Our state training authority equips technical colleges with welding workshops and buys by open tender.
We need a six-axis robot arm for MIG/MAG welding, on its own pedestal, with wire feeder, spool holder and torch; the control cabinet and the 350 A welding source are bought separately.

1. 300 robots a year, at a cost of no more than €12,000 each, ex works.
2. Payload 6 kg at the tool flange, torch included. Reach 1.47 m from the vertical axis to the wrist centre. With the torch pointing straight down, it must weld 1.1 m out on tables 700 to 1,000 mm high.
3. It serves tables on both sides, so it turns at least 150° each way. Speed at least 150°/s on the first three axes and 300°/s on the last three.
4. The torch tip returns to a taught point within ±0.1 mm.
5. The torch cable, 40 mm across, must not catch on jigs when the torch turns in a tight corner.
6. It stands on our four M16 floor anchors, on a 530 mm square, within a levelled patch of 700 × 700 mm. The colleges' hoists lift 400 kg.
7. It carries standard wire spools, 300 mm across, 100 mm wide and up to 20 kg.
8. Protection IP54 against grinding dust and splashes.
9. The arm stays up when power fails. A runaway of the base, shoulder or elbow axis is caught mechanically. Axis positions survive a power cut, and any servicing of what keeps them.
10. The cabinet's cables unplug, and can't be swapped by mistake.
11. College fitters must be able to change a wrist motor with hand tools. Wearing parts must be sold under standard designations by more than one maker.

---

**Where the torch cable goes**

The torch cable settles the layout. I could hang it beside the forearm, which allows an ordinary slim wrist. But a 40 mm cable in a loose bow is what catches on jigs. So I lead it through the arm: along the axis of J4, then down through J6. J4 gets a 50 mm bore, lined through its pulley and gear by a fixed acetal pipe of 48 outside and 44 inside, and the tool flange a 44 mm bore. The cable has 2 mm all round at both.

That leaves no room for motors in the wrist. A fork round the cable would need a second arm and bearing, so I use one beam on the left. Two 100 W motors lie crosswise at its rear and drive J5 and J6 by long belts. The feeder stands behind the elbow with its torch socket on the J4 axis, so the cable starts straight.

**Reach, and what it costs the shoulder**

The vertical axis to the shoulder is 170 mm, the lower arm 610, and the forearm 665 at an offset of 180. Stretched, 170 + 610 + √(665² + 180²) = 1,469 mm. The pedestal is 450 high, which puts the shoulder 890 above the floor. Over a 1,000 mm table with the nozzle upright, the neck's 22° bend puts the tip 485 below the wrist centre and 160 to one side, so the centre is 595 above the shoulder. √(1,299² − 595²) + 170 − 160 leaves 1,165 mm at worst.

J2 is the critical axis. With the arm level I estimate 550 N m at worst. A spring balancer could carry part of that, but adds a heavy wearing part. I go without, and use a 6 N m motor on a 121:1 cycloidal reducer: 726 N m before losses, 580 rated. The elbow's motor, 2.4 N m, would give only 290.

The margin of 30 N m decides two more things. Ten kilograms added at the middle of the lower arm would use all of it (98 N × 0.305 m), so lower arm, elbow, forearm and wrist are aluminium A356, not iron. And the full spool can't ride on the elbow, where 200 N × 0.61 m adds 122 N m. It sits on the turret.

The other axes, against 6 kg:

- J1 has the same motor, through gears of 26 and 86 teeth and a hollow 32.5:1 reducer, 107.5:1 in all. Stretched, I estimate 64 kg m². The peak of 1,200 N m brings that to 163°/s in 0.15 s.
- J3 has 2.4 N m at 101:1, rated 190 N m. Forearm, wrist and payload ask about 123 N m with the forearm level.
- J4 has 1.27 N m at 62.5:1, rated 55 N m. Wrist and payload ask at most about 24, and the 13 kg forearm, some 0.1 m off the axis, about 13.
- J5 has 0.32 N m at 93.75:1, rated 21 N m. The wrist's own 5 kg take about 3 of that, and the rest holds 6 kg at 300 mm from its axis.
- J6 has the same motor at 42.9:1, rated 11 N m, which holds 6 kg at 187 mm off its axis.

**Castings and sheet for 300 a year**

The cost aim rules out die-casting tools, and welding up the hollow links would take too many hours. Sand castings with milled seats suit 300 a year. The hoist limit allows iron where weight does no harm: grey iron for the base, ductile iron for the turret. Brackets, flat covers and lids are laser-cut sheet. The same aim makes J1 and J2 share a motor type, and J5 and J6 another.

The base is a drum 416 across on a 420 foot. Its deck rises to the drum wall as a cone 10 thick, so the arm's tilt pulls and pushes along the cone instead of bending a flat plate. The pedestal is a 406.4 pipe between two plates 610 square and 20 thick.

An open beam twists easily. The forearm's side cover therefore closes the section, and four 5 mm dowels carry the shear between them. Their holes are reamed in one pass, through the cover and into the beam, so cover and forearm stay a pair.

**Play at the tip**

J6 needs an offset gear train to leave its middle free: a bevel pair of 16 and 32 teeth, then 14 and 100. I finish-hob the large gear in tempered steel and never quench it, so it stays round, and pick each pinion from three grades for 0.03 mm of play. That is 0.03/50, or 2 arcmin, at the flange. The bevels add about one more. The tip lies 34 mm off the J6 axis, so all this moves it 0.03 mm.

J1's gears matter more. Their teeth are thinned by 0.08 each: 0.16/64.5/32.5 × 1,469 gives 0.11 mm of total play at the wrist centre with the arm stretched.

**Runaways and power cuts**

Every motor has a spring-applied brake. At J1 a screw head in the turret meets a soft steel tongue on the base, which bends aside: 22 kN over 12 mm takes up 264 J, against 260 J of swing. If the motor still pushes with its 1,200 N m, that is 5.4 kN at the screw, and the tongue has to bend about 16 mm. The block is then renewed. At J2 two polyurethane buffers meet a 40 mm pin. At 28 kN and a lever of 64 mm the pin sees about 285 MPa. It is a standard unhardened pin, so it may bend a little there and is then renewed. J3 has rubber buffers both ways.

The encoders are absolute. Two lithium cells, each with its own diode, keep their counts, so one can be changed while the other holds.

**Cables**

The trunks make a loose turn under the deck and rise through a 39 mm bore in J1. About 1.6 m of cable takes the twist of ±165°. The harness then runs up the lower arm, inside it at mid-length, to two connectors at the elbow. At the base, power takes a size 24B connector and signals a 16B, so neither plug fits the other socket. Feeder and torch sit on phenolic laminate, which keeps the welding circuit off the earthed castings.

**Building and opening it**

The J1 reducer joins turret and base first, and that unit is bolted to the pedestal. J2, lower arm, elbow and forearm follow. The wrist is built on the bench, where its gears can be shimmed. Feeder, torch and spool come last. To change a wrist motor, a fitter lowers the hatch, unplugs the leads, takes off the side cover (eight M4 screws), slips the belts and undoes the motor's plate. The dowels put the cover back in place.

**Check against the brief**

- Cost: not costed, so €12,000 isn't shown; parts and hours must be priced for 300 a year. Sand castings, laser-cut sheet and shared motors serve it.
- Reach: met, 1,469 mm, and at least 1,165 of 1,100 mm with the torch down at the highest table.
- Payload: within the rating of every axis by these estimates, but J2 at 550 of 580 N m is thin. Its load must be worked out from the final masses; above 580 it needs a stronger motor or the balancer. To be tested.
- Turn: met, ±165° against 150°, with the stop at 173°.
- Speed: met on J1, J3 and J6 at the speeds asked, with motors at 2,690, 2,530 and 2,140 rpm, below nominal. J2 and J4 run their motors 4 to 6% over nominal speed. J5 needs 4,690 rpm from a motor of about 3,000 nominal. At 3,000 rpm J5 makes only 192°/s, so J5 and J6 share a 100 W motor that gives the 0.32 N m and is listed for a top speed of 5,000, enough for 320°/s. J2, J4 and J5 are to be tested at full speed and payload before their motors are ordered for the series.
- Repeatability: missed where a point is reached from both sides, otherwise to be tested. J1's gear play is one share; the cycloidal reducers' own lost motion, typically up to 1 arcmin each, can be a larger one (0.43 mm at full stretch). Together they make 0.54 mm, or ±0.27, so a point must be taught along the path by which the program reaches it, and once for each such path. The authority has still to say whether that will do; if not, J1's gears and the reducers need less play.
- Torch cable: to be tested. It passes through J4 and J6 without a loop outside, but lies open beside the beam for about 400 mm.
- Floor: met, 610 mm square of the 700 allowed, on the 530 mm anchors.
- Mass: about 326 kg estimated (arm 166, welding gear 19, pedestal 141). The iron castings may bring it some 25 kg over that, still under 400.
- Spool: met. The cover is 307 mm wide and 136 deep inside, and 20 kg put about 60 MPa on the axle's 13 mm neck.
- IP54: missed at J4's pipe, otherwise to be tested. Rotating joints have lip seals or sealed reducers, and covers are bedded in gasket. But the 1 mm gap round J4's fixed pipe, which leads into the belt case, still needs a seal.
- Power failure, runaway and battery: missed for a runaway of J3; otherwise brakes, stops and cells are provided. The brakes' torque isn't specified yet: J2's must hold 550/121 = 4.5 N m, J3's 123/101 = 1.2. All three stops are to be tested at full speed. J3's are the weakest: its peak of 570 N m at a lever of 90 mm puts 6.3 kN on a rubber buffer only 20 mm across. At 20 MPa that fails, so J3 must get polyurethane buffers like J2's, with stronger seats and lugs. Their size has to be worked out from the elbow's swing, and may cost some of its range, but must leave the 75° outward that full reach needs.
- Plugs: met, by sizes 24B and 16B.
- Wrist motor: met with two hex keys, 3 and 1.5 mm. The new encoder is then zeroed at the axis's notches.
- Standard wearing parts: met for belts, bearings, seals and the contact tip, an M8 x 30 that several makers list; missed for the strain wave gears of J4 and J5, whose bores are made to order, and for the hobbed gears of J1 and J6; missed so far for the cycloidal reducers, bevel gears, torch cable, feed rolls, wire liner and gas nozzle too, for which I have no standard designation yet. These last must be chosen from types that several makers list; for the strain wave and hobbed gears, would the authority accept one source and a stock of spares?

Three more weak spots stay open. Turning J5 also turns J6, by 16/32 × 14/100 = 0.07° for each degree, and the controller corrects it. Folded up, torch and feeder can reach the base and turret, so the controller gets forbidden zones. The cabinet is bought separately, so the authority must ask its maker for both functions; I give the settings with the robot's data. And the forearm casting may hide shrinkage voids, so the first two are cut open before any others are machined.

The model that follows still lacks J3's polyurethane buffers, the seal round J4's pipe and the missing designations. I won't release it until those buffers are sized, that seal is added, cost and J2's load are worked out, the brakes and remaining wearing parts are chosen, and the authority has answered on repeatability and accepted one source for the strain wave and hobbed gears.

design.py (build123d, millimetres) builds the pieces and their assembly, and ends with product, the parts list, where each made piece names the folder of its shop programs. Its other words: bodies: what moves as one, the first standing still; joins: how the copies of a body hold; joints: a tree, each at 0 in the pose drawn; couples: gears, screws, belts and cables; cables: drawn only; order: each copy with the way it comes from, and how far; show: about six seconds of the product at work; stands: false if it is held, hung or bolted down; mounted: what a wall, door or bench holds; comes_out: pulls right out; yearly: how many are made in a year; spec: the ratings, loads, sizes and flows of such a product; drives: what moves each axis; tools: tool points with their payload; tolerances: datums, sizes and fits that matter, by piece. Part 1 of 6:

FILE: design.py
"""Six-axis hollow-wrist arc welding robot, 1.47 m reach, 6 kg, on its pedestal with feeder, spool holder and torch."""

import math
from bisect import bisect
from functools import cache
from itertools import accumulate
from typing import NamedTuple

from build123d import *


# ---------------------------------------------------------------- Axes
PEDESTAL_HEIGHT = 450
SHOULDER_OUT, SHOULDER_UP = 170, 440
LOWER_ARM, ELBOW_OFFSET = 610, 180
TUBE_FRONT, FOREARM = 170, 495  # from over J3 to the J4 seam, and on to the wrist centre
FLANGE_DROP = 114
ARM_LEAN, ELBOW_FOLD, WRIST_DROP = 70, 72, 74

# ---------------------------------------------------------------- Standards and machined features
UP, DOWN = (Align.CENTER, Align.CENTER, Align.MIN), (Align.CENTER, Align.CENTER, Align.MAX)
DRAFT = 1.5  # degrees, on cast faces
LEAD = 0.5  # lead-in chamfer of seats and spigots
FIT, WIDE_FIT, BORED = 0.02, 0.05, 100  # clearance of a spigot, taken off the shaft: in a bored seat, and in a milled one over that size
PRESS = 0.01  # interference of a bearing's ring
STOCK = 3  # on the faces of castings that are machined
ORING_CORD, ORING_GROOVE, ORING_RECESS = 2, 1.6, 2.5
MARK_DEPTH, MARK_CUTTER = 2, 4  # the notches on both sides of a joint that line up at its zero


class Thread(NamedTuple):
    pitch: float
    core: float
    clear: float
    head: float
    key: float


METRIC = {3: Thread(0.5, 2.5, 3.4, 5.5, 2.5), 4: Thread(0.7, 3.3, 4.5, 7, 3), 5: Thread(0.8, 4.2, 5.5, 8.5, 4), 6: Thread(1, 5, 6.6, 10, 5),
          8: Thread(1.25, 6.8, 9, 13, 6), 10: Thread(1.5, 8.5, 11, 16, 8), 12: Thread(1.75, 10.2, 13.5, 18, 10), 16: Thread(2, 14, 18, 24, 14)}


class Cut(NamedTuple):
    """Round holes of one size, sunk from `top` below a side's face."""
    kind: str
    name: str
    points: tuple
    d: float
    depth: float
    top: float = 0
    thread: float = 0
    lead: float = 0


class Side(NamedTuple):
    """A face that is machined from one direction, and what is cut into it."""
    plane: Plane
    cuts: list


def seat(name, d, depth, top=0, at=(0, 0)):
    """An H7 bore with a lead-in."""
    return Cut("seat", name, (at,), d, depth, top, lead=LEAD)


def bearing_seat(name, bearing, top=0, at=(0, 0), mouth=0):
    return seat(name, bearing.outside - PRESS, bearing.width + mouth, top, at)


def pocket(name, d, depth, top=0, at=(0, 0)):
    return Cut("pocket", name, (at,), d, depth, top)


def sealed_seat(name, d, depth, top=0, at=(0, 0)):
    """A seat with a recess for an O-ring at its mouth."""
    return [pocket(f"O-ring, {name}", d + 2 * ORING_GROOVE, ORING_RECESS, top, at), seat(name, d, depth - ORING_RECESS, top + ORING_RECESS, at)]


def motor_seat(name, motor, at=(0, 0)):
    """The whole spigot is centred; its face presses an O-ring on the seat's floor."""
    return seat(name, motor.spigot, motor.spigot_h + ORING_GROOVE, at=at)


def fitted(d):
    """The spigot for a seat."""
    return d - (FIT if d <= BORED else WIDE_FIT)


def skimmed(name, d, top=0, at=(0, 0)):
    """A round face, milled out of the casting's stock."""
    return Cut("skim", name, (at,), d, STOCK + 2, top - STOCK - 2)


def faced(name, a, b, cutter, top=0):
    """The face that a cutter sweeps whose centre stays between two corners."""
    return Cut("face", name, (a, b), cutter, STOCK + 2, top - STOCK - 2)


def zero_mark(a, b, top=0):
    """A notch across a rim, between two points that lie along one of the side's axes."""
    return faced("zero mark", (a[0] - 1, a[1] - 1), (b[0] + 1, b[1] + 1), MARK_CUTTER, top + MARK_DEPTH)


def drilled(name, points, d, depth, top=0):
    return Cut("drill", name, tuple(points), d, depth, top)


def reamed(name, points, d, depth, top=0):
    return Cut("ream", name, tuple(points), d, depth, top)


def sunk(name, points, d, depth, top=0):
    """Counterbores and spot faces."""
    return Cut("sink", name, tuple(points), d, depth, top)


def tapped(name, points, m, thread, top=0):
    """Blind threads, drilled three pitches deeper."""
    return Cut("tap", name, tuple(points), m, thread + 3 * METRIC[m].pitch, top, thread)


def tapped_through(name, points, m, depth, top=0):
    return Cut("tap", name, tuple(points), m, depth, top, depth)


def machine(*sides):
    """Cuts the sides' holes and seats into the part that is being built."""
    for side in sides:
        for cut in side.cuts:
            if cut.kind == "face":
                (x0, y0), (x1, y1), r = *cut.points, cut.d / 2
                swept = outline((x0 - r, y0 - r, r), (x1 + r, y0 - r, r), (x1 + r, y1 + r, r), (x0 - r, y1 + r, r))
                add(drafted(swept, side.plane.offset(-cut.top - cut.depth), cut.depth, 0), mode=Mode.SUBTRACT)
                continue
            with Locations(*[side.plane.location * Pos(x, y, -cut.top) for x, y in cut.points]):
                Cylinder(cut.d / 2, cut.thread or cut.depth, align=DOWN, mode=Mode.SUBTRACT)
                if 0 < cut.thread < cut.depth:
                    Cylinder(METRIC[cut.d].core / 2, cut.depth, align=DOWN, mode=Mode.SUBTRACT)
                if cut.lead:
                    Cone(cut.d / 2 - cut.lead, cut.d / 2 + cut.lead, 2 * cut.lead, align=DOWN, mode=Mode.SUBTRACT)


def polar(r, degrees, at=(0, 0)):
    return at[0] + r * math.cos(math.radians(degrees)), at[1] + r * math.sin(math.radians(degrees))


def circle_of(pcd, count, start=0, at=(0, 0)):
    return [polar(pcd / 2, start + 360 * k / count, at) for k in range(count)]


def corners(dx, dy, at=(0, 0)):
    return [(at[0] + u * dx / 2, at[1] + v * dy / 2) for u, v in ((1, 1), (-1, 1), (-1, -1), (1, -1))]


def right(x, y=0, z=0):
    """A plane that faces +x; its axes are y and z."""
    return Plane((x, y, z), x_dir=(0, 1, 0), z_dir=(1, 0, 0))


def left(x, y=0, z=0):
    """A plane that faces -x; its axes are -y and z."""
    return Plane((x, y, z), x_dir=(0, -1, 0), z_dir=(-1, 0, 0))


def front(y, x=0, z=0):
    """A plane that faces -y; its axes are x and z."""
    return Plane((x, y, z), x_dir=(1, 0, 0), z_dir=(0, -1, 0))


def rear(y, x=0, z=0):
    """A plane that faces +y; its axes are x and -z."""
    return Plane((x, y, z), x_dir=(1, 0, 0), z_dir=(0, 1, 0))


def above(z, x=0, y=0):
    return Plane((x, y, z))


def below(z, x=0, y=0):
    """A plane that faces -z; its axes are x and -y."""
    return Plane((x, y, z), x_dir=(1, 0, 0), z_dir=(0, 0, -1))


def flipped(points):
    """Points of a plane, seen on the plane that faces it."""
    return [(x, -y) for x, y in points]


def turned_about(plane, *profile):
    """A solid of revolution about the plane's normal, from (radius, height) corners; a third number rounds that corner."""
    with BuildPart() as part:
        with BuildSketch(Plane(plane.origin, x_dir=plane.x_dir, z_dir=-plane.y_dir)):
            add(outline(*profile))
        revolve(axis=Axis(plane.origin, plane.z_dir))
    return part.part


def outline(*points):
    """A sketch through (x, y) corners; a third number rounds that corner."""
    flat = [p[:2] for p in points]
    if sum(a[0] * b[1] - b[0] * a[1] for a, b in zip(flat, flat[1:] + flat[:1])) < 0:
        flat.reverse()
    with BuildSketch() as sketch:
        Polygon(*flat, align=None)
        for p in points:
            if len(p) > 2:
                fillet(sketch.vertices().sort_by_distance(p[:2])[0], p[2])
    return sketch.sketch


def lobes(a, ra, b, rb):
    """Two circles and their outer tangents."""
    a, b = Vector(a), Vector(b)
    way, turn = (b - a).normalized(), math.degrees(math.acos((ra - rb) / (b - a).length))
    one, other = way.rotate(Axis.Z, -turn), way.rotate(Axis.Z, turn)
    with BuildSketch() as sketch:
        with BuildLine():
            Line(a + one * ra, b + one * rb)
            ThreePointArc(b + one * rb, b + way * rb, b + other * rb)
            Line(b + other * rb, a + other * ra)
            ThreePointArc(a + other * ra, a - way * ra, a + one * ra)
        make_face()
    return sketch.sketch


def drafted(sketch, plane, height, draft=DRAFT, edge=0):
    """A sketch drawn out along the plane's normal with draft, its far edges rounded."""
    with BuildPart() as part:
        with BuildSketch(plane):
            add(sketch)
        extrude(amount=height, taper=draft)
        if edge:
            fillet(part.faces().sort_by(Axis(plane.origin, plane.z_dir))[-1 if height > 0 else 0].edges(), edge)
    return part.part


def both_ways(sketch, plane, height, back=None, draft=DRAFT):
    """Drawn out to both sides of a parting plane, with draft."""
    with BuildPart() as part:
        add(drafted(sketch, plane, height, draft))
        add(drafted(sketch, plane, -(back or height), draft))
    return part.part


def sheet(flat, t):
    return drafted(flat, Plane.XY, t, 0)


def oblong(a, b, r=0):
    """A rectangle between two corners."""
    return outline(*[(x, y, r) if r else (x, y) for x, y in (a, (b[0], a[1]), b, (a[0], b[1]))])


def disc(d, at=(0, 0)):
    with BuildSketch() as sketch:
        with Locations(at):
            Circle(d / 2)
    return sketch.sketch


def stepped(start, steps, inside=False, edge=LEAD):
    """(radius, z) corners of a turned surface from (diameter, z of its end) steps, with the outer corners chamfered."""
    out, way, z = [], -1 if inside else 1, start
    for k, (d, end) in enumerate(steps):
        r = d / 2
        before, after = (way * (r - steps[j][0] / 2) if 0 <= j < len(steps) else math.inf for j in (k - 1, k + 1))
        c = min(edge, (end - z) / 3)
        out += [(r - way * c, z), (r, z + c)] if before > 1.5 * c else [(r, z)]
        out += [(r, end - c), (r - way * c, end)] if after > 1.5 * c else [(r, end)]
        z = end
    return out


class Turned(NamedTuple):
    """A round piece along z: where it starts, and its outside and bore as (diameter, z of the step's end)."""
    start: float
    outside: list
    bore: list = []
    edge: float = LEAD

    def solid(self):
        hole = stepped(self.start, self.bore, True, self.edge) if self.bore else [(0, self.start), (0, self.outside[-1][1])]
        return turned_about(Plane.XY, *stepped(self.start, self.outside, edge=self.edge), *hole[::-1])


def section(x, y0, y1, z0, z1, n, mid):
    """A full, rounded outline across X: y0 to y1 wide at height mid, z0 to z1 high, with draft both ways from mid; n is 2 for an ellipse, 6 nearly square."""
    y, half, edges = (y0 + y1) / 2, (y1 - y0) / 2, []
    for high in (z1 - mid, z0 - mid):
        lean = math.tan(math.radians(DRAFT)) * abs(high)
        turns = [k * math.pi / 400 for k in range(401)]
        rise = [abs(math.sin(t)) ** (2 / n) if 0 < k < 400 else 0 for k, t in enumerate(turns)]
        fine = [Vector(x, y + (half - lean * r) * math.copysign(abs(math.cos(t)) ** (2 / n), math.cos(t)), mid + high * r) for t, r in zip(turns, rise)]
        run = [0, *accumulate((b - a).length for a, b in zip(fine, fine[1:]))]
        spots = [(bisect(run, s := run[-1] * k / 16) - 1, s) for k in range(1, 16)]
        points = [fine[0], *(fine[i] + (fine[i + 1] - fine[i]) * ((s - run[i]) / (run[i + 1] - run[i])) for i, s in spots), fine[-1]]
        ways = [Vector(0, -lean, way * high).normalized() * (run[-1] / 16) for way in (1, -1)]
        edges.append(Edge.make_spline(points, ways, parameters=list(range(17)), scale=False))
    return Wire(edges)


def sculpted(rows, at, wall=0):
    """A smooth body through rows (x, y0, y1, z0, z1, n, mid); with a wall, the room inside it."""
    return Solid.make_loft([at * section(x, y0 + wall, y1 - wall, z0 + wall, z1 - wall, n, mid) for x, y0, y1, z0, z1, n, mid in rows])


class Bend(NamedTuple):
    """A flange that is bent up by 90 degrees along the flat's line y = at."""
    at: float
    radius: float
    thickness: float
    k: float

    @property
    def allowance(self):
        return math.pi / 2 * (self.radius + self.k * self.thickness)

    @property
    def outside(self):
        """y of the flange's outer face."""
        return self.at - self.allowance / 2 + self.radius + self.thickness

    def flat(self, height):
        """Where on the flat a height of the flange lies."""
        return self.at + self.allowance / 2 + height - self.radius - self.thickness

    def folded(self, flat):
        near, far, t = self.at - self.allowance / 2, self.at + self.allowance / 2, self.thickness
        strip = (flat & outline((-2000, near), (2000, near), (2000, far), (-2000, far))).bounding_box()
        with BuildPart() as part:
            extrude(flat & outline((-2000, -2000), (2000, -2000), (2000, near), (-2000, near)), t, dir=(0, 0, 1))
            with BuildSketch(front(near)):
                with Locations((strip.center().X, t / 2)):
                    Rectangle(strip.size.X, t)
            revolve(axis=Axis((0, near, t + self.radius), (1, 0, 0)), revolution_arc=90)
            with BuildSketch(front(near + self.radius + t, z=t + self.radius - far)):
                add(flat & outline((-2000, far), (2000, far), (2000, 2000), (-2000, 2000)))
            extrude(amount=t)
        return part.part


# ---------------------------------------------------------------- Teeth
PRESSURE_ANGLE = 20
BELT_PITCH, BELT_LAND, BELT_BACK, BELT_WIDTH = 5, 0.57, 1.17, 9  # HTD 5M
GROOVE_WIDTH, GROOVE_DEPTH, PULLEY_FACE, PULLEY_FLANGE = 3, 2.2, 11, 1.5


class Gear(NamedTuple):
    module: float
    teeth: int
    shift: float = 0
    backlash: float = 0.08

    @property
    def tip(self):
        return self.module * (self.teeth + 2 + 2 * self.shift)

    @property
    def root(self):
        return self.module * (self.teeth - 2.5 + 2 * self.shift)

    def half_tooth(self, r):
        """Half the tooth's angle at radius r, in degrees."""
        alpha, pitch_r = math.radians(PRESSURE_ANGLE), self.module * self.teeth / 2
        roll = math.acos(min(1, pitch_r * math.cos(alpha) / r))
        thickness = self.module * (math.pi / 2 + 2 * self.shift * math.tan(alpha)) - self.backlash
        return math.degrees(thickness / 2 / pitch_r + math.tan(alpha) - alpha - math.tan(roll) + roll)

    def gaps(self):
        """The tooth gaps; a tooth lies on x."""
        root, tip, step = self.root / 2, self.tip / 2 + 0.2, 360 / self.teeth
        foot = max(root + 0.3 * self.module, self.module * self.teeth / 2 * math.cos(math.radians(PRESSURE_ANGLE)))
        one, other = ([polar(r, way * (step / 2 - self.half_tooth(r))) for r in (foot, (foot + tip) / 2, tip)] for way in (-1, 1))
        low = step / 2 - self.half_tooth(foot) - math.degrees(0.15 * self.module / root)
        with BuildSketch() as gap:
            with BuildLine():
                ThreePointArc(*one)
                Polyline(one[2], (tip + 1, 0), other[2])
                ThreePointArc(*other[::-1])
                Polyline(other[0], polar(root, low), polar(root, -low), one[0])
            make_face()
        return Sketch([gap.sketch.face().rotate(Axis.Z, step * (k + 0.5)) for k in range(self.teeth)])


def cut_through(sketch, z, height):
    """Takes teeth, grooves or a keyway out of the part that is being built."""
    extrude(sketch.moved(Pos(0, 0, z)), height, dir=(0, 0, 1), clean=False, mode=Mode.SUBTRACT)


def pitch_radius(teeth):
    return teeth * BELT_PITCH / (2 * math.pi)


def pulley_d(teeth):
    return round(2 * (pitch_radius(teeth) - BELT_LAND), 2)


def grooves(teeth):
    """A pulley's round-bottomed grooves; one lies on x."""
    with BuildSketch() as sketch:
        with PolarLocations(pulley_d(teeth) / 2 - GROOVE_DEPTH + GROOVE_WIDTH, teeth):
            SlotOverall(2 * GROOVE_WIDTH, GROOVE_WIDTH)
    return sketch.sketch


class Belt(NamedTuple):
    """Teeth of the belt, the driven pulley at the origin and the motor's pulley on +x."""
    teeth: int
    driven: int
    motor: int

    @property
    def span(self):
        big, small, c = pitch_radius(self.driven), pitch_radius(self.motor), self.teeth * BELT_PITCH / 2
        for _ in range(20):
            a = math.asin((big - small) / c)
            c = (self.teeth * BELT_PITCH - big * (math.pi + 2 * a) - small * (math.pi - 2 * a)) / (2 * math.cos(a))
        return c

    def lag(self, turn=0):
        """The motor pulley's turn that meets the teeth when the driven one is turned so far."""
        return math.degrees((math.radians(turn - 180) * pitch_radius(self.driven) - self.teeth * BELT_PITCH / 2) % BELT_PITCH / pitch_radius(self.motor))


# ---------------------------------------------------------------- Standard parts
LOCK_T, LUG_T, LUG_WIRE = 1.2, 1, (13.7, 0, 2.8)


@cache
def make_screw(m, length):
    """ISO 4762."""
    with BuildPart() as part:
        add(turned_about(Plane.XY, (0, -length), (0.4 * m, -length), (m / 2, 0.1 * m - length), (m / 2, 0), (METRIC[m].head / 2, 0),
                         (METRIC[m].head / 2, 0.9 * m), (METRIC[m].head / 2 - 0.1 * m, m), (0, m)))
        with BuildSketch(above(m)):
            RegularPolygon(METRIC[m].key / 2, 6, major_radius=False)
        extrude(amount=-0.55 * m, mode=Mode.SUBTRACT)
    return part.part


@cache
def make_set_screw():
    """ISO 4026 M3 x 4."""
    with BuildPart() as part:
        add(turned_about(Plane.XY, (0, -4), (1.15, -4), (1.5, -3.65), (1.5, 0), (0, 0)))
        with BuildSketch():
            RegularPolygon(0.75, 6, major_radius=False)
        extrude(amount=-1.5, mode=Mode.SUBTRACT)
    return part.part


def hexagon(flats, height, plane=Plane.XY):
    with BuildPart() as part:
        with BuildSketch(plane):
            RegularPolygon(flats / 2, 6, major_radius=False)
        extrude(amount=height)
        add(turned_about(plane, (0, 0), (0.49 * flats, 0), (0.6 * flats, 0.06 * flats), (0.6 * flats, height - 0.06 * flats), (0.49 * flats, height),
                         (0, height)),
            mode=Mode.INTERSECT)
    return part.part


@cache
def make_nut(m, flats, height):
    with BuildPart() as part:
        add(hexagon(flats, height))
        Hole(m / 2)
    return part.part


@cache
def make_lock_nut():
    """ISO 7040 M16."""
    with BuildPart() as part:
        add(hexagon(24, 14.8))
        with Locations((0, 0, 14.8)):
            Cone(11.3, 9.6, 4.8, align=UP)
        Hole(8)
    return part.part


@cache
def make_grommet(hole, t):
    """It lines a hole in a plate that lies from z = 0 to t."""
    return Turned(-3, [(hole + 6, 0), (hole, t), (hole + 6, t + 3)], [(hole - 6, t + 3)]).solid()


@cache
def make_flanged_bush(bore, outside, length, flange, t):
    """The flange lies on z = 0, the shank reaches down."""
    return Turned(-length, [(outside, 0), (flange, t)], [(bore, t)], 0.4).solid()


@cache
def make_ring(bore, outside, height):
    """Washers, spacers and plain bearing rings."""
    with BuildPart() as part:
        Cylinder(outside / 2, height, align=UP)
        Hole(bore / 2)
    return part.part


@cache
def make_pin(d, length):
    return Turned(0, [(d, length)], edge=0.1 * d).solid()


class Dowel(NamedTuple):
    """ISO 2338: it clocks two faces, and stands half in each."""
    d: float
    length: float

    def hole(self, points, top=0):
        return reamed("dowel", points, self.d, self.length / 2 + 1, top)

    def pin(self):
        return Pos(0, 0, -self.length / 2) * make_pin(*self)


DIAMOND_LAND, DIAMOND_FLANK = 0.15, 30  # width of a land, in diameters, and the slant of the flats behind it
DIAMOND_PRESS = 0.02  # its shank is ground to p6, for a hole reamed to H7


@cache
def make_diamond_pin(dowel):
    """It clocks what a spigot or a round dowel already centres.

    The round half, over z = 0, is pressed in. The other bears only on two lands, which face along x: square to the line to that centre.
    """
    d, r, half, land = dowel.d, dowel.d / 2, dowel.length / 2, DIAMOND_LAND * dowel.d / 2
    waist = land + r * math.tan(math.radians(DIAMOND_FLANK))
    with BuildPart() as part:
        add(Turned(-half, [(d - FIT, 0), (d + DIAMOND_PRESS, half)], edge=0.1 * d).solid())
        with BuildSketch():
            Circle(d)
            add(outline((r, land), (0, waist), (-r, land), (-r, -land), (0, -waist), (r, -land)), mode=Mode.SUBTRACT)
        extrude(amount=-half, mode=Mode.SUBTRACT)
    return part.part


@cache
def make_lock_washer():
    """DIN 127 B M5, pressed flat."""
    with BuildPart() as part:
        add(make_ring(5.6, 9.2, LOCK_T))
        with Locations(Pos(4.6, 0, LOCK_T / 2) * Rot(30, 0, 0)):
            Box(4.6, 0.3, 4 * LOCK_T, mode=Mode.SUBTRACT)
    return part.part


@cache
def make_earth_lug():
    """A ring terminal for M5; the wire leaves along +x."""
    with BuildPart() as part:
        with BuildSketch():
            Circle(4.75)
            Rectangle(8, 4.8, align=(Align.MIN, Align.CENTER))
            Circle(2.65, mode=Mode.SUBTRACT)
        extrude(amount=LUG_T)
        with BuildSketch(right(7.5, z=LUG_WIRE[2])):
            Circle(LUG_WIRE[2])
            Circle(LUG_WIRE[2] - LUG_T, mode=Mode.SUBTRACT)
        extrude(amount=LUG_WIRE[0] - 7.5)
    return part.part


@cache
def make_o_ring(bore):
    with BuildPart() as part:
        Torus((bore + ORING_CORD) / 2, ORING_CORD / 2)
    return part.part


class Key(NamedTuple):
    """DIN 6885 A: lies along z from `start`, on the +x side of its shaft."""
    shaft: float
    width: float
    length: float
    start: float
    sunk: float

    @property
    def reach(self):
        return self.shaft / 2 - self.sunk + self.width + 0.2

    def keyway(self):
        return outline((0, -self.width / 2), (self.reach, -self.width / 2), (self.reach, self.width / 2), (0, self.width / 2))


@cache
def make_key(key):
    with BuildPart() as part:
        with BuildSketch(right(key.shaft / 2 - key.sunk, z=key.start + key.length / 2)):
            SlotOverall(key.length, key.width, rotation=90)
        extrude(amount=key.width)
    return part.part


class Bearing(NamedTuple):
    bore: float
    outside: float
    width: float
    land: float  # outside of the inner ring


@cache
def make_inner_ring(b):
    return Turned(0, [(b.land, b.width)], [(b.bore, b.width)], 0.2).solid()


@cache
def make_outer_ring(b):
    """With the sealed row of balls, which stands back from the faces."""
    lip = (b.land + b.outside) / 2
    return Turned(0, [(b.outside, b.width)], [(lip, 0.3), (b.land + 0.1, b.width - 0.3), (lip, b.width)], 0.2).solid()


@cache
def make_shaft_seal(shaft, outside, w):
    """DIN 3760 A; the air side lies on z = 0."""
    r, h = shaft / 2, (outside - shaft) / 2
    ring = [(0.93, 0), (1, 0.1), (1, 0.9), (0.93, 1), (0.76, 1), (0.72, 0.95), (0.72, 0.28)]
    lip = [(0.3, 0.28), (0.25, 0.42), (0.4, 0.62), (0.36, 0.88), (0.3, 0.95), (0.23, 0.95), (0, 0.72), (0.2, 0.28), (0.22, 0)]
    return turned_about(Plane.XY, *[(r + a * h, b * w) for a, b in ring], *[(r + a * w, b * w) for a, b in lip])


def make_belt(belt, turn=0):
    big, small, span = pitch_radius(belt.driven), pitch_radius(belt.motor), belt.span
    a, whole = math.asin((big - small) / span), belt.teeth * BELT_PITCH
    wrap, run = big * (math.pi / 2 + a), span * math.cos(a)

    def point(s, h):
        """s along the pitch line from the far side of the driven pulley, h outside it."""
        s %= whole
        if s > whole / 2:
            x, y = point(whole - s, h)
            return x, -y
        if s < wrap:
            return polar(big + h, 180 + math.degrees(s / big))
        if s < wrap + run:
            return (big + h) * math.sin(a) + (s - wrap) * math.cos(a), (s - wrap) * math.sin(a) - (big + h) * math.cos(a)
        return polar(small + h, math.degrees((s - whole / 2) / small), (span, 0))

    first, tooth = math.radians(turn - 180) * big, ((-1.5, 0), (-0.8, 1.85), (0.8, 1.85), (1.5, 0))
    teeth = [point(first + k * BELT_PITCH + u, -BELT_LAND - depth) for k in range(belt.teeth) for u, depth in tooth]
    back = lobes((0, 0), big + BELT_BACK, (span, 0), small + BELT_BACK)
    with BuildPart() as part:
        extrude(Face(back.wire(), [Wire.make_polygon(teeth)]), BELT_WIDTH / 2, both=True)
    return part.part


# ---------------------------------------------------------------- AC servo motors: the shaft points to +z from the mounting face
class Servo(NamedTuple):
    frame: float
    spigot: float
    spigot_h: float
    pcd: float
    screw: int
    shaft: float
    shaft_l: float
    flange: float  # this and the next three: how far behind the face each part ends
    stator: float
    brake: float
    length: float

    @property
    def holes(self):
        return circle_of(self.pcd, 4, 45)

    @property
    def o_ring(self):
        return self.spigot - 5

    @property
    def sockets(self):
        """Of a small motor: for power and brake, and for the encoder."""
        side = Plane((self.frame / 2 + SOCKET_RISE, 0, 0), x_dir=(0, -1 if self == ELBOW_MOTOR else 1, 0), z_dir=(1, 0, 0))
        return [side.shift_origin(side.origin + (0, 0, z)) for z in (0.3 * self.frame - self.stator, -(self.brake + self.length) / 2)]


class MotorPlug(NamedTuple):
    """The flat plug of a 60 or 80 frame motor: two screws hold it, and its lead leaves toward -x."""
    width: float
    length: float
    height: float
    screw: float  # length

    @property
    def holes(self):
        return corners(self.width - 7, self.length - 7)[::2]

    @property
    def outlet(self):
        return left(-self.width / 2, z=self.height / 2)

    def block(self):
        return oblong((-self.width / 2, -self.length / 2), (self.width / 2, self.length / 2), 2)

    def insert(self, play=0):
        """The contact carrier; its one cut corner keys it."""
        x, y = self.width / 2 - 7 + play, self.length / 2 - 3 + play
        return outline((-x, -y), (x, -y), (x, y - 2), (x - 2, y), (-x, y))


SOCKET_RISE, PLUG_NOSE, PLUG_OUTLET, PLUG_THREAD, LEAD_CAP = 4, 4, 10, 7, 13  # the 40 frame has flying leads, moulded into caps
MOTOR_PLUGS = POWER_PLUG_SIZE, ENCODER_PLUG_SIZE = MotorPlug(26, 30, 14, 20), MotorPlug(22, 20, 11, 16)  # power contacts stand 6 apart
MAIN_MOTOR = Servo(110, 95, 5, 130, 8, 19, 40, 12, 184, 202, 254)  # ordered with the short shaft that reducers take
ELBOW_MOTOR = Servo(80, 70, 3, 90, 6, 19, 35, 8, 138, 150, 182)
ROLL_MOTOR = Servo(60, 50, 3, 70, 5, 14, 30, 7, 96, 108, 136)
WRIST_MOTOR = Servo(40, 30, 2.5, 46, 4, 8, 25, 5, 64, 94, 115)
MOTOR_KEYS = {MAIN_MOTOR: Key(19, 6, 28, 9, 3.5), ELBOW_MOTOR: Key(19, 6, 22, 9, 3.5), ROLL_MOTOR: Key(14, 5, 20, 8, 3)}
SHAFT_SCREWS = {MAIN_MOTOR: 6, ELBOW_MOTOR: 6, ROLL_MOTOR: 5}
COLLAR, SHAFT_FLAT = 6, 3.5  # the shaft's shoulder; the flat of the smallest shaft, from its axis
INPUT_SEAT = 10  # the input gear's screw bears so far beyond the shaft's end


def servo_section(m, size):
    """The square body, hollowed at the corners for the screws."""
    notch = m.pcd / 2 * math.sqrt(0.5) - METRIC[m.screw].head / 2 - 1
    with BuildSketch() as sketch:
        Rectangle(size, size)
        with Locations(*corners(2 * notch + m.frame, 2 * notch + m.frame)):
            RectangleRounded(m.frame, m.frame, METRIC[m.screw].head / 2, mode=Mode.SUBTRACT)
        chamfer(sketch.vertices().filter_by(lambda v: max(abs(v.X), abs(v.Y)) > size / 2 - 0.01), 0.02 * m.frame)
    return sketch.sketch


def motor_socket(m, k):
    """Adds a small motor's socket for power (0) or encoder (1), or the cap of its flying lead, to the part that is being built."""
    plane, plug = m.sockets[k], MOTOR_PLUGS[k]
    if m == WRIST_MOTOR:
        add(drafted(oblong((-LEAD_CAP / 2, -LEAD_CAP / 2), (LEAD_CAP / 2, LEAD_CAP / 2), 2), plane, -2 * SOCKET_RISE, 0))
    else:
        add(drafted(plug.block(), plane, -2 * SOCKET_RISE, 0))
        add(drafted(plug.insert(0.1), plane, -PLUG_NOSE - 1, 0), mode=Mode.SUBTRACT)
        machine(Side(plane, [tapped("plug", plug.holes, 3, PLUG_THREAD)]))


@cache
def make_servo_flange(m):
    with BuildPart() as part:
        with BuildSketch():
            RectangleRounded(m.frame, m.frame, 0.07 * m.frame)
            with Locations(*m.holes):
                Circle(METRIC[m.screw].clear / 2, mode=Mode.SUBTRACT)
        extrude(amount=-m.flange)
        add(Turned(-1, [(m.spigot - FIT, m.spigot_h)]).solid())
        Hole((m.shaft + 3.2) / 2)
    return part.part


@cache
def make_servo_stator(m):
    with BuildPart() as part:
        with BuildSketch(above(-m.flange)):
            add(servo_section(m, m.frame))
            with PolarLocations(m.frame / 2, 4):
                with Locations((0, 0.27 * m.frame), (0, -0.27 * m.frame)):
                    Rectangle(0.02 * m.frame, 0.025 * m.frame, mode=Mode.SUBTRACT)
            Circle(0.27 * m.frame, mode=Mode.SUBTRACT)
        extrude(amount=m.flange - m.stator)
        if m != MAIN_MOTOR:
            motor_socket(m, 0)
    return part.part


@cache
def make_servo_brake(m):
    with BuildPart() as part:
        with BuildSketch(above(-m.stator)):
            add(servo_section(m, m.frame))
        extrude(amount=m.stator - m.brake)
        chamfer(part.faces().filter_by(Axis.Z).edges(), 0.008 * m.frame)
        Hole((m.shaft + 0.2) / 2)
    return part.part


@cache
def make_servo_encoder(m):
    with BuildPart() as part:
        with BuildSketch(above(-m.brake)) as cap:
            Rectangle(0.86 * m.frame, 0.86 * m.frame) if m == MAIN_MOTOR else Rectangle(0.98 * m.frame, 0.98 * m.frame)
            chamfer(cap.vertices(), 0.14 * m.frame if m == MAIN_MOTOR else 0.3 * m.frame)
        extrude(amount=m.brake - m.length)
        fillet(part.faces().sort_by(Axis.Z)[0].edges(), 0.05 * m.frame)
        with Locations((0, 0, -m.brake)):
            Cylinder(0.3 * m.frame, 0.6 * (m.length - m.brake), align=DOWN, mode=Mode.SUBTRACT)
        if m == MAIN_MOTOR:  # ribbed, and held by four screws in its corners
            with Locations((0, 0, -m.brake - 6)), PolarLocations(0.43 * m.frame, 4), Locations(*[(0, k * 0.08 * m.frame) for k in (-3, -2, 2, 3)]):
                Box(3, 3, m.length, align=DOWN, mode=Mode.SUBTRACT)
            with Locations((0, 0, -m.brake - 4)), GridLocations(0.62 * m.frame, 0.62 * m.frame, 2, 2):
                Cylinder(6, m.length, align=DOWN, mode=Mode.SUBTRACT)
                Cylinder(3.5, 4, align=DOWN)
                Cylinder(1.6, 4, align=DOWN, mode=Mode.SUBTRACT)
        else:
            motor_socket(m, 1)
    return part.part


@cache
def make_servo_rotor(m):
    """Shaft, magnet core and the encoder's disc."""
    with BuildPart() as part:
        add(Turned(-m.brake - 6, [(0.5 * m.frame, -m.brake - 3), (m.shaft, 2 - m.stator), (0.54 * m.frame - 1, -m.flange - 2),
                                  (m.shaft + 3, COLLAR if m in MOTOR_KEYS else m.spigot_h), (m.shaft - FIT, m.shaft_l)],
                   edge=0.3).solid())
        if m in MOTOR_KEYS:
            add(make_key(MOTOR_KEYS[m]), mode=Mode.SUBTRACT)
        else:
            with Locations((SHAFT_FLAT + 1, 0, m.shaft_l)):
                Box(2, m.shaft, m.shaft_l - 4, align=DOWN, mode=Mode.SUBTRACT)
        if m in SHAFT_SCREWS:
            machine(Side(above(m.shaft_l), [tapped("end screw", [(0, 0)], SHAFT_SCREWS[m], 14)]))
    return part.part


@cache
def make_motor_plug(plug):
    with BuildPart() as part:
        add(drafted(plug.block(), Plane.XY, plug.height, 0, 0.6))
        add(drafted(plug.insert(), Plane.XY, -PLUG_NOSE, 0))
        add(turned_about(plug.outlet, (0, 0), (0.42 * plug.height, 0), (0.42 * plug.height, PLUG_OUTLET, 1), (0, PLUG_OUTLET)))
        machine(Side(above(plug.height), [drilled("screws", plug.holes, METRIC[3].clear, plug.height)]))
    return part.part


@cache
def make_round_plug(d, length):
    """A keyed circular plug on its socket, along z."""
    return Turned(0, [(1.1 * d, 0.1 * length), (0.9 * d, 0.18 * length), (1.15 * d, 0.45 * length), (d, 0.75 * length), (1.08 * d, 0.92 * length),
                      (0.7 * d, length)],
                  edge=0.8).solid()


@cache
def make_elbow_plug(d, length):
    """The same with an angled back shell, whose outlet points to +x."""
    with BuildPart() as part:
        add(Turned(0, [(1.1 * d, 0.12 * length), (0.9 * d, 0.2 * length), (1.15 * d, 0.5 * length), (d, length)], edge=0.8).solid())
        add(turned_about(right(0, z=length - 0.45 * d), (0, 0), (0.4 * d, 0), (0.4 * d, 1.1 * d), (0.3 * d, 1.2 * d), (0, 1.2 * d)))
    return part.part


# ---------------------------------------------------------------- Stock pulleys, along z from the motor's face
SMALL_TEETH, SMALL_PLANE, SET_SCREW_Z, ROLL_TEETH, ROLL_PLANE, ROLL_HUB_END = 16, 18.5, 8.2, 48, 23.5, 30.5


def stock_pulley(teeth, plane, hub, start, bore):
    low, high, rim = plane - PULLEY_FACE / 2, plane + PULLEY_FACE / 2, pulley_d(teeth) + 5
    with BuildPart() as part:
        add(Turned(start, [(hub, low - PULLEY_FLANGE), (rim, low), (pulley_d(teeth), high), (rim, high + PULLEY_FLANGE)], [(bore, high + PULLEY_FLANGE)],
                   0.2).solid())
        cut_through(grooves(teeth), low, PULLEY_FACE)
    return part.part


@cache
def make_small_pulley():
    with BuildPart() as part:
        add(stock_pulley(SMALL_TEETH, SMALL_PLANE, 17, 5, WRIST_MOTOR.shaft))
        machine(Side(right(9, z=SET_SCREW_Z), [tapped_through("set screw", [(0, 0)], 3, 8)]))
    return part.part


def make_roll_pulley():
    with BuildPart() as part:
        add(stock_pulley(ROLL_TEETH, ROLL_PLANE, 28, COLLAR, ROLL_MOTOR.shaft))
        cut_through(MOTOR_KEYS[ROLL_MOTOR].keyway(), COLLAR, ROLL_HUB_END)
    return part.part


# ---------------------------------------------------------------- Cycloidal reducers: the case seats on z = 0, the carrier looks up
class Cycloid(NamedTuple):
    flange: float
    flange_t: float
    pcd: float
    screw: int
    body: float
    pilot: float
    barrel: float
    out: float
    out_z: float
    out_pcd: float
    out_screw: int
    bore: float
    dowel: Dowel
    start: float = 15

    @property
    def holes(self):
        return circle_of(self.pcd, 12, self.start)

    @property
    def out_holes(self):
        return circle_of(self.out_pcd, 8, 22.5)

    @property
    def out_thread(self):
        return 2 * self.out_screw + 1

    @property
    def dowel_at(self):
        return 0, self.out_pcd / 2

    @property
    def outlet_at(self):
        """Where spent grease leaves through the carrier."""
        return (-self.out_pcd / 2, 0) if self == J1_REDUCER else (0, 0)


J1_REDUCER = Cycloid(222, 18, 206, 8, 188, 12, 52, 168, 58, 130, 12, 60, Dowel(10, 20))
J2_REDUCER = Cycloid(176, 22, 160, 8, 144, 22, 38, 126, 46, 92, 10, 22, Dowel(8, 20))
J3_REDUCER = Cycloid(133, 18, 122, 5, 110, 20, 38, 94, 46, 66, 8, 36, Dowel(6, 16))
J1_UNIT_RATIO, J2_RATIO, J3_RATIO = 32.5, 121, 101
SLEEVE_D, SLEEVE_PILOT, SLEEVE_GEAR, SLEEVE_BORE, SLEEVE_FACE = 84, 58, 76, 47, 27
SLEEVE_HOLES = circle_of(72, 6)


@cache
def make_cycloid_case(r):
    """With the pin ring between its two angular bearings."""
    with BuildPart() as part:
        add(Turned(-r.pilot, [(fitted(r.body), 0), (r.flange, r.flange_t), (r.body, r.barrel)],
                   [(r.out + 0.2, 0), (r.out - 10, r.flange_t), (r.out + 0.2, r.barrel)]).solid())
        machine(Side(above(r.flange_t), [drilled("flange", r.holes, METRIC[r.screw].clear, r.flange_t)]))
    return part.part


@cache
def make_cycloid_carrier(r):
    """With its crankshafts and discs."""
    bore = [(r.bore, 0), (SLEEVE_GEAR + 0.2, r.flange_t), (r.bore, r.out_z - 8), (SLEEVE_BORE, r.out_z)] if r == J1_REDUCER else []
    with BuildPart() as part:
        add(Turned(-r.pilot, [(r.out - FIT, -0.1), (r.out - 10.4, r.flange_t + 0.1), (fitted(r.out), r.out_z)], bore).solid())
        if not bore:
            machine(Side(below(-r.pilot), [pocket("input gear", r.bore, r.pilot + r.out_z - 8)]))
        machine(Side(above(r.out_z), [tapped("output", r.out_holes, r.out_screw, r.out_thread), r.dowel.hole([r.dowel_at]),
                                      drilled("grease outlet", [r.outlet_at], METRIC[6].core, r.out_z + r.pilot)]))
    return part.part


def make_j1_sleeve():
    r = J1_REDUCER
    with BuildPart() as part:
        add(Turned(-SLEEVE_FACE - 5, [(SLEEVE_PILOT - FIT, -SLEEVE_FACE), (SLEEVE_D, -r.pilot - 0.2), (r.bore - 0.2, 0.1), (SLEEVE_GEAR, r.flange_t - 0.1),
                                      (r.bore - 0.2, r.out_z - 8.2)],
                   [(SLEEVE_BORE, r.out_z - 8.2)]).solid())
        machine(Side(below(-SLEEVE_FACE), [tapped("centre gear", SLEEVE_HOLES, 5, 11)]))
    return part.part


def make_input_gear(r, motor, reach):
    """In the motor's frame: a keyed hub on the motor's shaft, and a stem to the planets `reach` from the motor's face."""
    with BuildPart() as part:
        add(Turned(COLLAR, [(34, motor.shaft_l + 6), (min(r.bore - 0.2, 34), reach)]).solid())
        with BuildSketch(above(COLLAR)):
            Circle(motor.shaft / 2)
            add(MOTOR_KEYS[motor].keyway())
        extrude(amount=motor.shaft_l - COLLAR + 2, mode=Mode.SUBTRACT)
        with Locations(above(reach)):
            CounterBoreHole(METRIC[6].clear / 2, 5.5, reach - motor.shaft_l - INPUT_SEAT)
    return part.part


# ---------------------------------------------------------------- Hollow strain wave gears: they seat on z = 0, the output looks up
# Flanges and bores are those of units built to order for a hollow wrist: J4 passes the torch cable, J5 the shaft of J6
J4_UNIT_RATIO, J5_UNIT_RATIO = 50, 50
J4_FLANGE, J4_FLANGE_T, J4_BODY, J4_BACK, J4_OUT, J4_OUT_Z = 147, 11, 115, 43, 97, 14
J4_BORE, J4_INPUT, J4_INPUT_Z, J4_OUT_PILOT = 50, 70, 50, 60
J4_FLANGE_HOLES, J4_OUT_HOLES, J4_INPUT_HOLES = circle_of(132, 12, 15), circle_of(76, 8, 0), circle_of(60, 6)
J5_PILOT, J5_BODY, J5_OUT, J5_OUT_Z, J5_BORE, J5_INPUT, J5_INPUT_Z = 50, 72, 92, 26, 15, 38, 13
J5_BODY_HOLES, J5_INPUT_HOLES = circle_of(62, 8, 22.5), circle_of(30, 4, 45)
J5_OUT_HOLES = [polar(41.5, side + 17 * k) for side in (0, 180) for k in range(-2, 3)]
J5_DOWEL, J5_DOWEL_AT = Dowel(4, 10), (0, -41.5)


def make_j4_housing():
    with BuildPart() as part:
        add(Turned(-J4_BACK, [(J4_BODY, -J4_FLANGE_T), (J4_FLANGE, 0), (fitted(J4_BODY), J4_OUT_Z - 1)], [(56.2, -4), (J4_OUT + 0.2, J4_OUT_Z - 1)]).solid())
        machine(Side(above(0), [drilled("flange", J4_FLANGE_HOLES, METRIC[5].clear, J4_FLANGE_T)]))
    return part.part


def make_j4_output():
    with BuildPart() as part:
        add(Turned(-3.8, [(J4_OUT, J4_OUT_Z)], [(56.2, J4_OUT_Z - 3), (J4_OUT_PILOT, J4_OUT_Z)]).solid())
        machine(Side(above(J4_OUT_Z), [tapped("output", J4_OUT_HOLES, 5, 10)]))
    return part.part


def make_j4_wave_generator():
    with BuildPart() as part:
        add(Turned(-J4_INPUT_Z, [(J4_INPUT - FIT, -J4_BACK - 0.2), (56, J4_OUT_Z - 3.5)], [(J4_BORE, J4_OUT_Z - 3.5)]).solid())
        machine(Side(below(-J4_INPUT_Z), [tapped_through("pulley", J4_INPUT_HOLES, 4, J4_INPUT_Z - J4_BACK - 0.2)]))
    return part.part


def make_j5_housing():
    with BuildPart() as part:
        add(Turned(-4, [(J5_PILOT - FIT, 0), (J5_BODY, J5_OUT_Z - 6)], [(24.2, J5_OUT_Z - 6)]).solid())
        machine(Side(below(0), [tapped("body", J5_BODY_HOLES, 4, 10)]))
    return part.part


def make_j5_output():
    """The outer ring of its crossed roller bearing, with the end cover."""
    with BuildPart() as part:
        add(Turned(7, [(J5_OUT - FIT, J5_OUT_Z)], [(J5_BODY + 0.2, J5_OUT_Z - 5.8), (19, J5_OUT_Z)]).solid())
        machine(Side(above(J5_OUT_Z), [tapped("output", J5_OUT_HOLES, 4, 10), J5_DOWEL.hole([J5_DOWEL_AT])]))
    return part.part


def make_j5_wave_generator():
    with BuildPart() as part:
        add(Turned(-J5_INPUT_Z, [(J5_INPUT - FIT, -4.2), (24, J5_OUT_Z - 6)], [(J5_BORE, J5_OUT_Z - 6)]).solid())
        machine(Side(below(-J5_INPUT_Z), [tapped("pulley", J5_INPUT_HOLES, 3, 7)]))
    return part.part


# ---------------------------------------------------------------- Stock bevel gears: the apex is the origin, the hub lies toward -z
BEVEL_MODULE, BEVEL_PINION, BEVEL_WHEEL, BEVEL_FACE = 1, 16, 32, 5.5
PINION_BACK, PINION_HUB, PINION_BORE, PINION_PIN = 25, 13, 6, 22
WHEEL_BACK, WHEEL_FRONT = 20, 7
BEVEL_THINNING, WHEEL_SHIM = 0.015, (8.1, 14, 0.3)  # a lapped pair; the shim under the wheel is picked for 0.03 of play
WHEEL_KEY = Key(8, 2, 10, -18.5, 1.2)


def bevel_gear(teeth, mate, hub):
    """Straight teeth, one of them on x; `hub` closes the outline from the back cone to the axis and up to the front."""
    cone, m = math.atan2(teeth, mate), BEVEL_MODULE
    reach = m * math.hypot(teeth, mate) / 2
    along, out = Vector(math.sin(cone), 0, -math.cos(cone)), Vector(math.cos(cone), 0, math.sin(cone))
    spur, small = Gear(m, teeth / math.cos(cone), backlash=BEVEL_THINNING), 1 - BEVEL_FACE / reach
    back_r = m * spur.teeth / 2
    flank = [polar(back_r + h * m, 180 / spur.teeth - spur.half_tooth(back_r + h * m)) for h in (-1.25, -0.5, 0, 0.5, 1.3)]
    gap = [along * reach + out * (u - back_r) + Vector(0, v, 0) for u, v in flank + flipped(flank)[::-1]]
    rim = [(along * reach + out * h * m) * k for k, h in ((small, -1.8), (small, 1), (1, 1), (1, -2.2))]
    with BuildPart() as part:
        add(turned_about(Plane.XY, *[(p.X, p.Z) for p in rim], *hub))
        with PolarLocations(0, teeth, start_angle=180 / teeth):
            add(Solid.make_loft([Wire.make_polygon([p * k for p in gap]) for k in (small - 0.05, 1.05)], ruled=True), mode=Mode.SUBTRACT)
    return part.part


def make_bevel_pinion():
    with BuildPart() as part:
        add(bevel_gear(BEVEL_PINION, BEVEL_WHEEL,
                       [(PINION_HUB / 2, -18), (PINION_HUB / 2, -PINION_BACK), (PINION_BORE / 2, -PINION_BACK), (PINION_BORE / 2, -11.7)]))
        with Locations(right(0, z=-PINION_PIN)):
            Cylinder(1, 2 * PINION_HUB, mode=Mode.SUBTRACT)
    return part.part

def make_bevel_wheel():
    back = WHEEL_SHIM[2] - WHEEL_BACK
    with BuildPart() as part:
        add(bevel_gear(BEVEL_WHEEL, BEVEL_PINION,
                       [(8, -11), (8, 1 - WHEEL_BACK), (5.7, 1 - WHEEL_BACK), (5.7, back), (4, back), (4, -WHEEL_FRONT), (9, -WHEEL_FRONT)]))
        with BuildSketch():
            add(WHEEL_KEY.keyway())
        extrude(amount=-WHEEL_BACK, mode=Mode.SUBTRACT)
    return part.part


# ---------------------------------------------------------------- Pedestal
PLATE, PLATE_T, PIPE_D, PIPE_WALL = 610, 20, 406.4, 6.35
PIPE_LENGTH = PEDESTAL_HEIGHT - 2 * PLATE_T
FOOT_BOLTS = corners(360, 360)
ANCHORS, VENT = corners(530, 530), 60
DOWELS, FOOT_DOWEL = corners(288, 368) + corners(368, 288), Dowel(8, 20)
FOOT_PINS = DOWELS[4::2]  # two of the foot's holes stand on pins
TOP_PLATE_PINS = Side(above(PLATE_T), [FOOT_DOWEL.hole(FOOT_PINS)])


def plate_flat(holes, vent=0):
    with BuildSketch() as sketch:
        RectangleRounded(PLATE, PLATE, 3)
        with Locations(*holes):
            Circle(METRIC[16].clear / 2, mode=Mode.SUBTRACT)
        if vent:
            Circle(vent / 2, mode=Mode.SUBTRACT)
    return sketch.sketch


def make_top_plate():
    with BuildPart() as part:
        add(sheet(plate_flat(FOOT_BOLTS), PLATE_T))
        machine(TOP_PLATE_PINS)
    return part.part


def make_floor_plate():
    return sheet(plate_flat(ANCHORS, VENT), PLATE_T)


def make_pedestal_pipe():
    return make_ring(PIPE_D - 2 * PIPE_WALL, PIPE_D, PIPE_LENGTH)


# ---------------------------------------------------------------- Base: the origin is the middle of the foot's underside
FOOT, FOOT_T, FOOT_CORNER, FOOT_RELIEF, RELIEF_DEPTH = 420, 20, 12, 190, 3
DRUM_R, DRUM_TOP, DRUM_WALL = 208, 186, 6
BOX_W, BOX_FRONT, BOX_REAR, BOX_TOP, BOX_WALL, NECK_W = 396, 240, 340, 152, 6, 270
J1_SEAT = 141  # the turret's face on the reducer
DECK, DECK_T, DECK_BOSS, DECK_UNDER, BOSS_R = 78, 14, J1_SEAT - J1_REDUCER.out_z + 3, 63, 96
GUTTER_R, DECK_RIM, CONE_T = 112, 150, 10  # the deck rises from its gutter to the drum as a cone, which takes the arm's tilt in its plane
BOX_MID, BOX_MOUTH = (FOOT_T + BOX_TOP) / 2, (340, 92)
BULKHEAD_Z, BULKHEAD_FROM, BULKHEAD_T, BULKHEAD_HOLE, BULKHEAD_BOSS = 72, 198, 20, 39, 56  # the drum's wall shuts the connector box
STOP_Y, STOP_PAD, STOP_RIB, STOP_HOLES = 295, 167, 28, [(-40, 0), (40, 0)]
TUBE_D, TUBE_BORE, TUBE_FLANGE, TUBE_FLANGE_T, TUBE_TOP = 45, 39, 80, 6, 212
TUBE_HOLES = circle_of(64, 4, 45)
DRAINS = circle_of(210, 8, 22.5)  # they lead water out under the foot
OUTLET_X, OUTLET_Z, OUTLET_WALL = -205, 60, 18  # spent grease of J1 is piped to a plug in the drum's left side
PLATE_HOLES = corners(366, 110) + [(0, 55), (0, -55)]
WASHER_SEAT = FOOT_T - 1
PAN_D, PAN_T, PAN_Z, PAN_HOLES, PAN_DRAIN = 396, 2, 7, circle_of(382, 6), 10  # the bottom cover carries the trunks, and lies sunk in the foot
PAN_BOSS, PAN_BOSS_H = ((183, -9), (205, 9)), 18
BASE_EARTH, EARTH_TAB = (158, BOX_REAR - 12, BOX_MID), 18  # a tab of the casting in the box's mouth, faced and left bare

BASE_DRAINS = Side(above(DECK), [drilled("drains", DRAINS, 8, DECK_T)])
BASE_UNDERSIDE = Side(below(0), [faced("foot", (-FOOT / 2, -FOOT / 2), (FOOT / 2, FOOT / 2), 80), skimmed("under the deck", 156, DECK_UNDER),
                                 drilled("carrier screws", J1_REDUCER.out_holes, METRIC[12].clear, DECK_BOSS - DECK_UNDER + STOCK, DECK_UNDER),
                                 tapped_through("grease outlet", [J1_REDUCER.outlet_at], 6, DECK_BOSS - DECK_UNDER + STOCK, DECK_UNDER),
                                 tapped("centre tube", TUBE_HOLES, 5, 11, DECK_UNDER), drilled("foot bolts", FOOT_BOLTS, METRIC[16].clear, FOOT_T),
                                 reamed("dowels", DOWELS, FOOT_DOWEL.d, FOOT_T + 2), pocket("bottom cover", PAN_D + 2, PAN_Z),
                                 tapped("bottom cover", PAN_HOLES, 4, 9, PAN_Z)])
BASE_TOP = Side(above(DECK_BOSS), [skimmed("deck boss", 2 * BOSS_R + 8), seat("carrier pilot", J1_REDUCER.out, 3),
                                   pocket("centre tube", SLEEVE_BORE + 1.5, DECK_BOSS - DECK_UNDER - 2, 3),
                                   J1_REDUCER.dowel.hole(flipped([J1_REDUCER.dowel_at]), 3),
                                   *[faced("stop pad", (x - 8, BOX_FRONT + 4), (x + 8, BOX_REAR - 6), 20, DECK_BOSS - STOP_PAD) for x, _ in STOP_HOLES],
                                   zero_mark((3 - DRUM_R, 0), (12 - DRUM_R, 0), DECK_BOSS - DRUM_TOP),
                                   sunk("washer seats", FOOT_BOLTS, 32, 2, DECK_BOSS - WASHER_SEAT - 2),
                                   tapped("stop block", [(x, STOP_Y) for x, _ in STOP_HOLES], 12, 24, DECK_BOSS - STOP_PAD)])
BASE_REAR = Side(rear(BOX_REAR, z=BOX_MID), [faced("connector face", (-BOX_W / 2, -40), (BOX_W / 2, 40), 80), tapped("connector plate", PLATE_HOLES, 5, 9),
                                             sunk("trunk clamp", [(0, BOX_MID - BULKHEAD_Z)], BULKHEAD_HOLE, BULKHEAD_T + 4,
                                                  BOX_REAR - BULKHEAD_FROM - BULKHEAD_T),
                                             faced("earth tab", (BASE_EARTH[0] - 8, -6), (BASE_EARTH[0] + 4, 6), 10, BOX_REAR - BASE_EARTH[1]),
                                             tapped("earth", [(BASE_EARTH[0], 0)], 5, 11, BOX_REAR - BASE_EARTH[1])])
BASE_LEFT = Side(left(OUTLET_X, z=OUTLET_Z), [sunk("plug seat", [(0, 0)], 14, 3, -3), tapped_through("grease outlet", [(0, 0)], 6, OUTLET_WALL)])


@cache
def base_skin():
    slope = math.tan(math.radians(DRAFT))
    top = DRUM_R - slope * (DRUM_TOP - FOOT_T)
    with BuildSketch() as foot:
        Rectangle(FOOT, FOOT)
        chamfer(foot.vertices(), FOOT_CORNER)
    with BuildPart() as part:
        add(turned_about(above(0), (0, FOOT_T - 1), (DRUM_R + 14, FOOT_T - 1), (DRUM_R + 14, FOOT_T), (DRUM_R, FOOT_T, 10), (top, DRUM_TOP), (0, DRUM_TOP)))
        add(drafted(foot.sketch, above(FOOT_T), DRUM_TOP, 1.2), mode=Mode.INTERSECT)
        add(drafted(foot.sketch, above(FOOT_T), -FOOT_T - STOCK, 2))
        half = [(BOX_W / 2, BOX_REAR + 12), (BOX_W / 2, BOX_FRONT, 10), (NECK_W / 2, BOX_FRONT, 4), (NECK_W / 2, 120)]
        add(drafted(outline(*half, *[(-x, *rest) for x, *rest in half[::-1]]), above(FOOT_T), BOX_TOP - FOOT_T, edge=4))
        split(bisect_by=rear(BOX_REAR + STOCK), keep=Keep.BOTTOM)
        for x, _ in STOP_HOLES:
            add(drafted(oblong((x - STOP_RIB / 2, BOX_FRONT + 4), (x + STOP_RIB / 2, BOX_REAR - 6), 8), above(BOX_TOP - 2), STOP_PAD + STOCK - BOX_TOP + 2, 3))
        add(turned_about(above(0), (0, DECK_BOSS + STOCK), (BOSS_R, DECK_BOSS + STOCK), (BOSS_R + 2, DECK, 3), (GUTTER_R, DECK, 6),
                         (top - DRUM_WALL - slope * (DRUM_TOP - DECK_RIM), DECK_RIM, 12), (top - DRUM_WALL, DRUM_TOP + 1), (0, DRUM_TOP + 1)),
            mode=Mode.SUBTRACT)
        for turn in (0, 90):
            with BuildSketch(front(0).rotated((0, 0, turn))):
                add(outline((-FOOT_RELIEF / 2 - 5, -STOCK - 1), (FOOT_RELIEF / 2 + 5, -STOCK - 1), (FOOT_RELIEF / 2, RELIEF_DEPTH),
                            (-FOOT_RELIEF / 2, RELIEF_DEPTH)))
            extrude(amount=FOOT, both=True, mode=Mode.SUBTRACT)
    return part.part
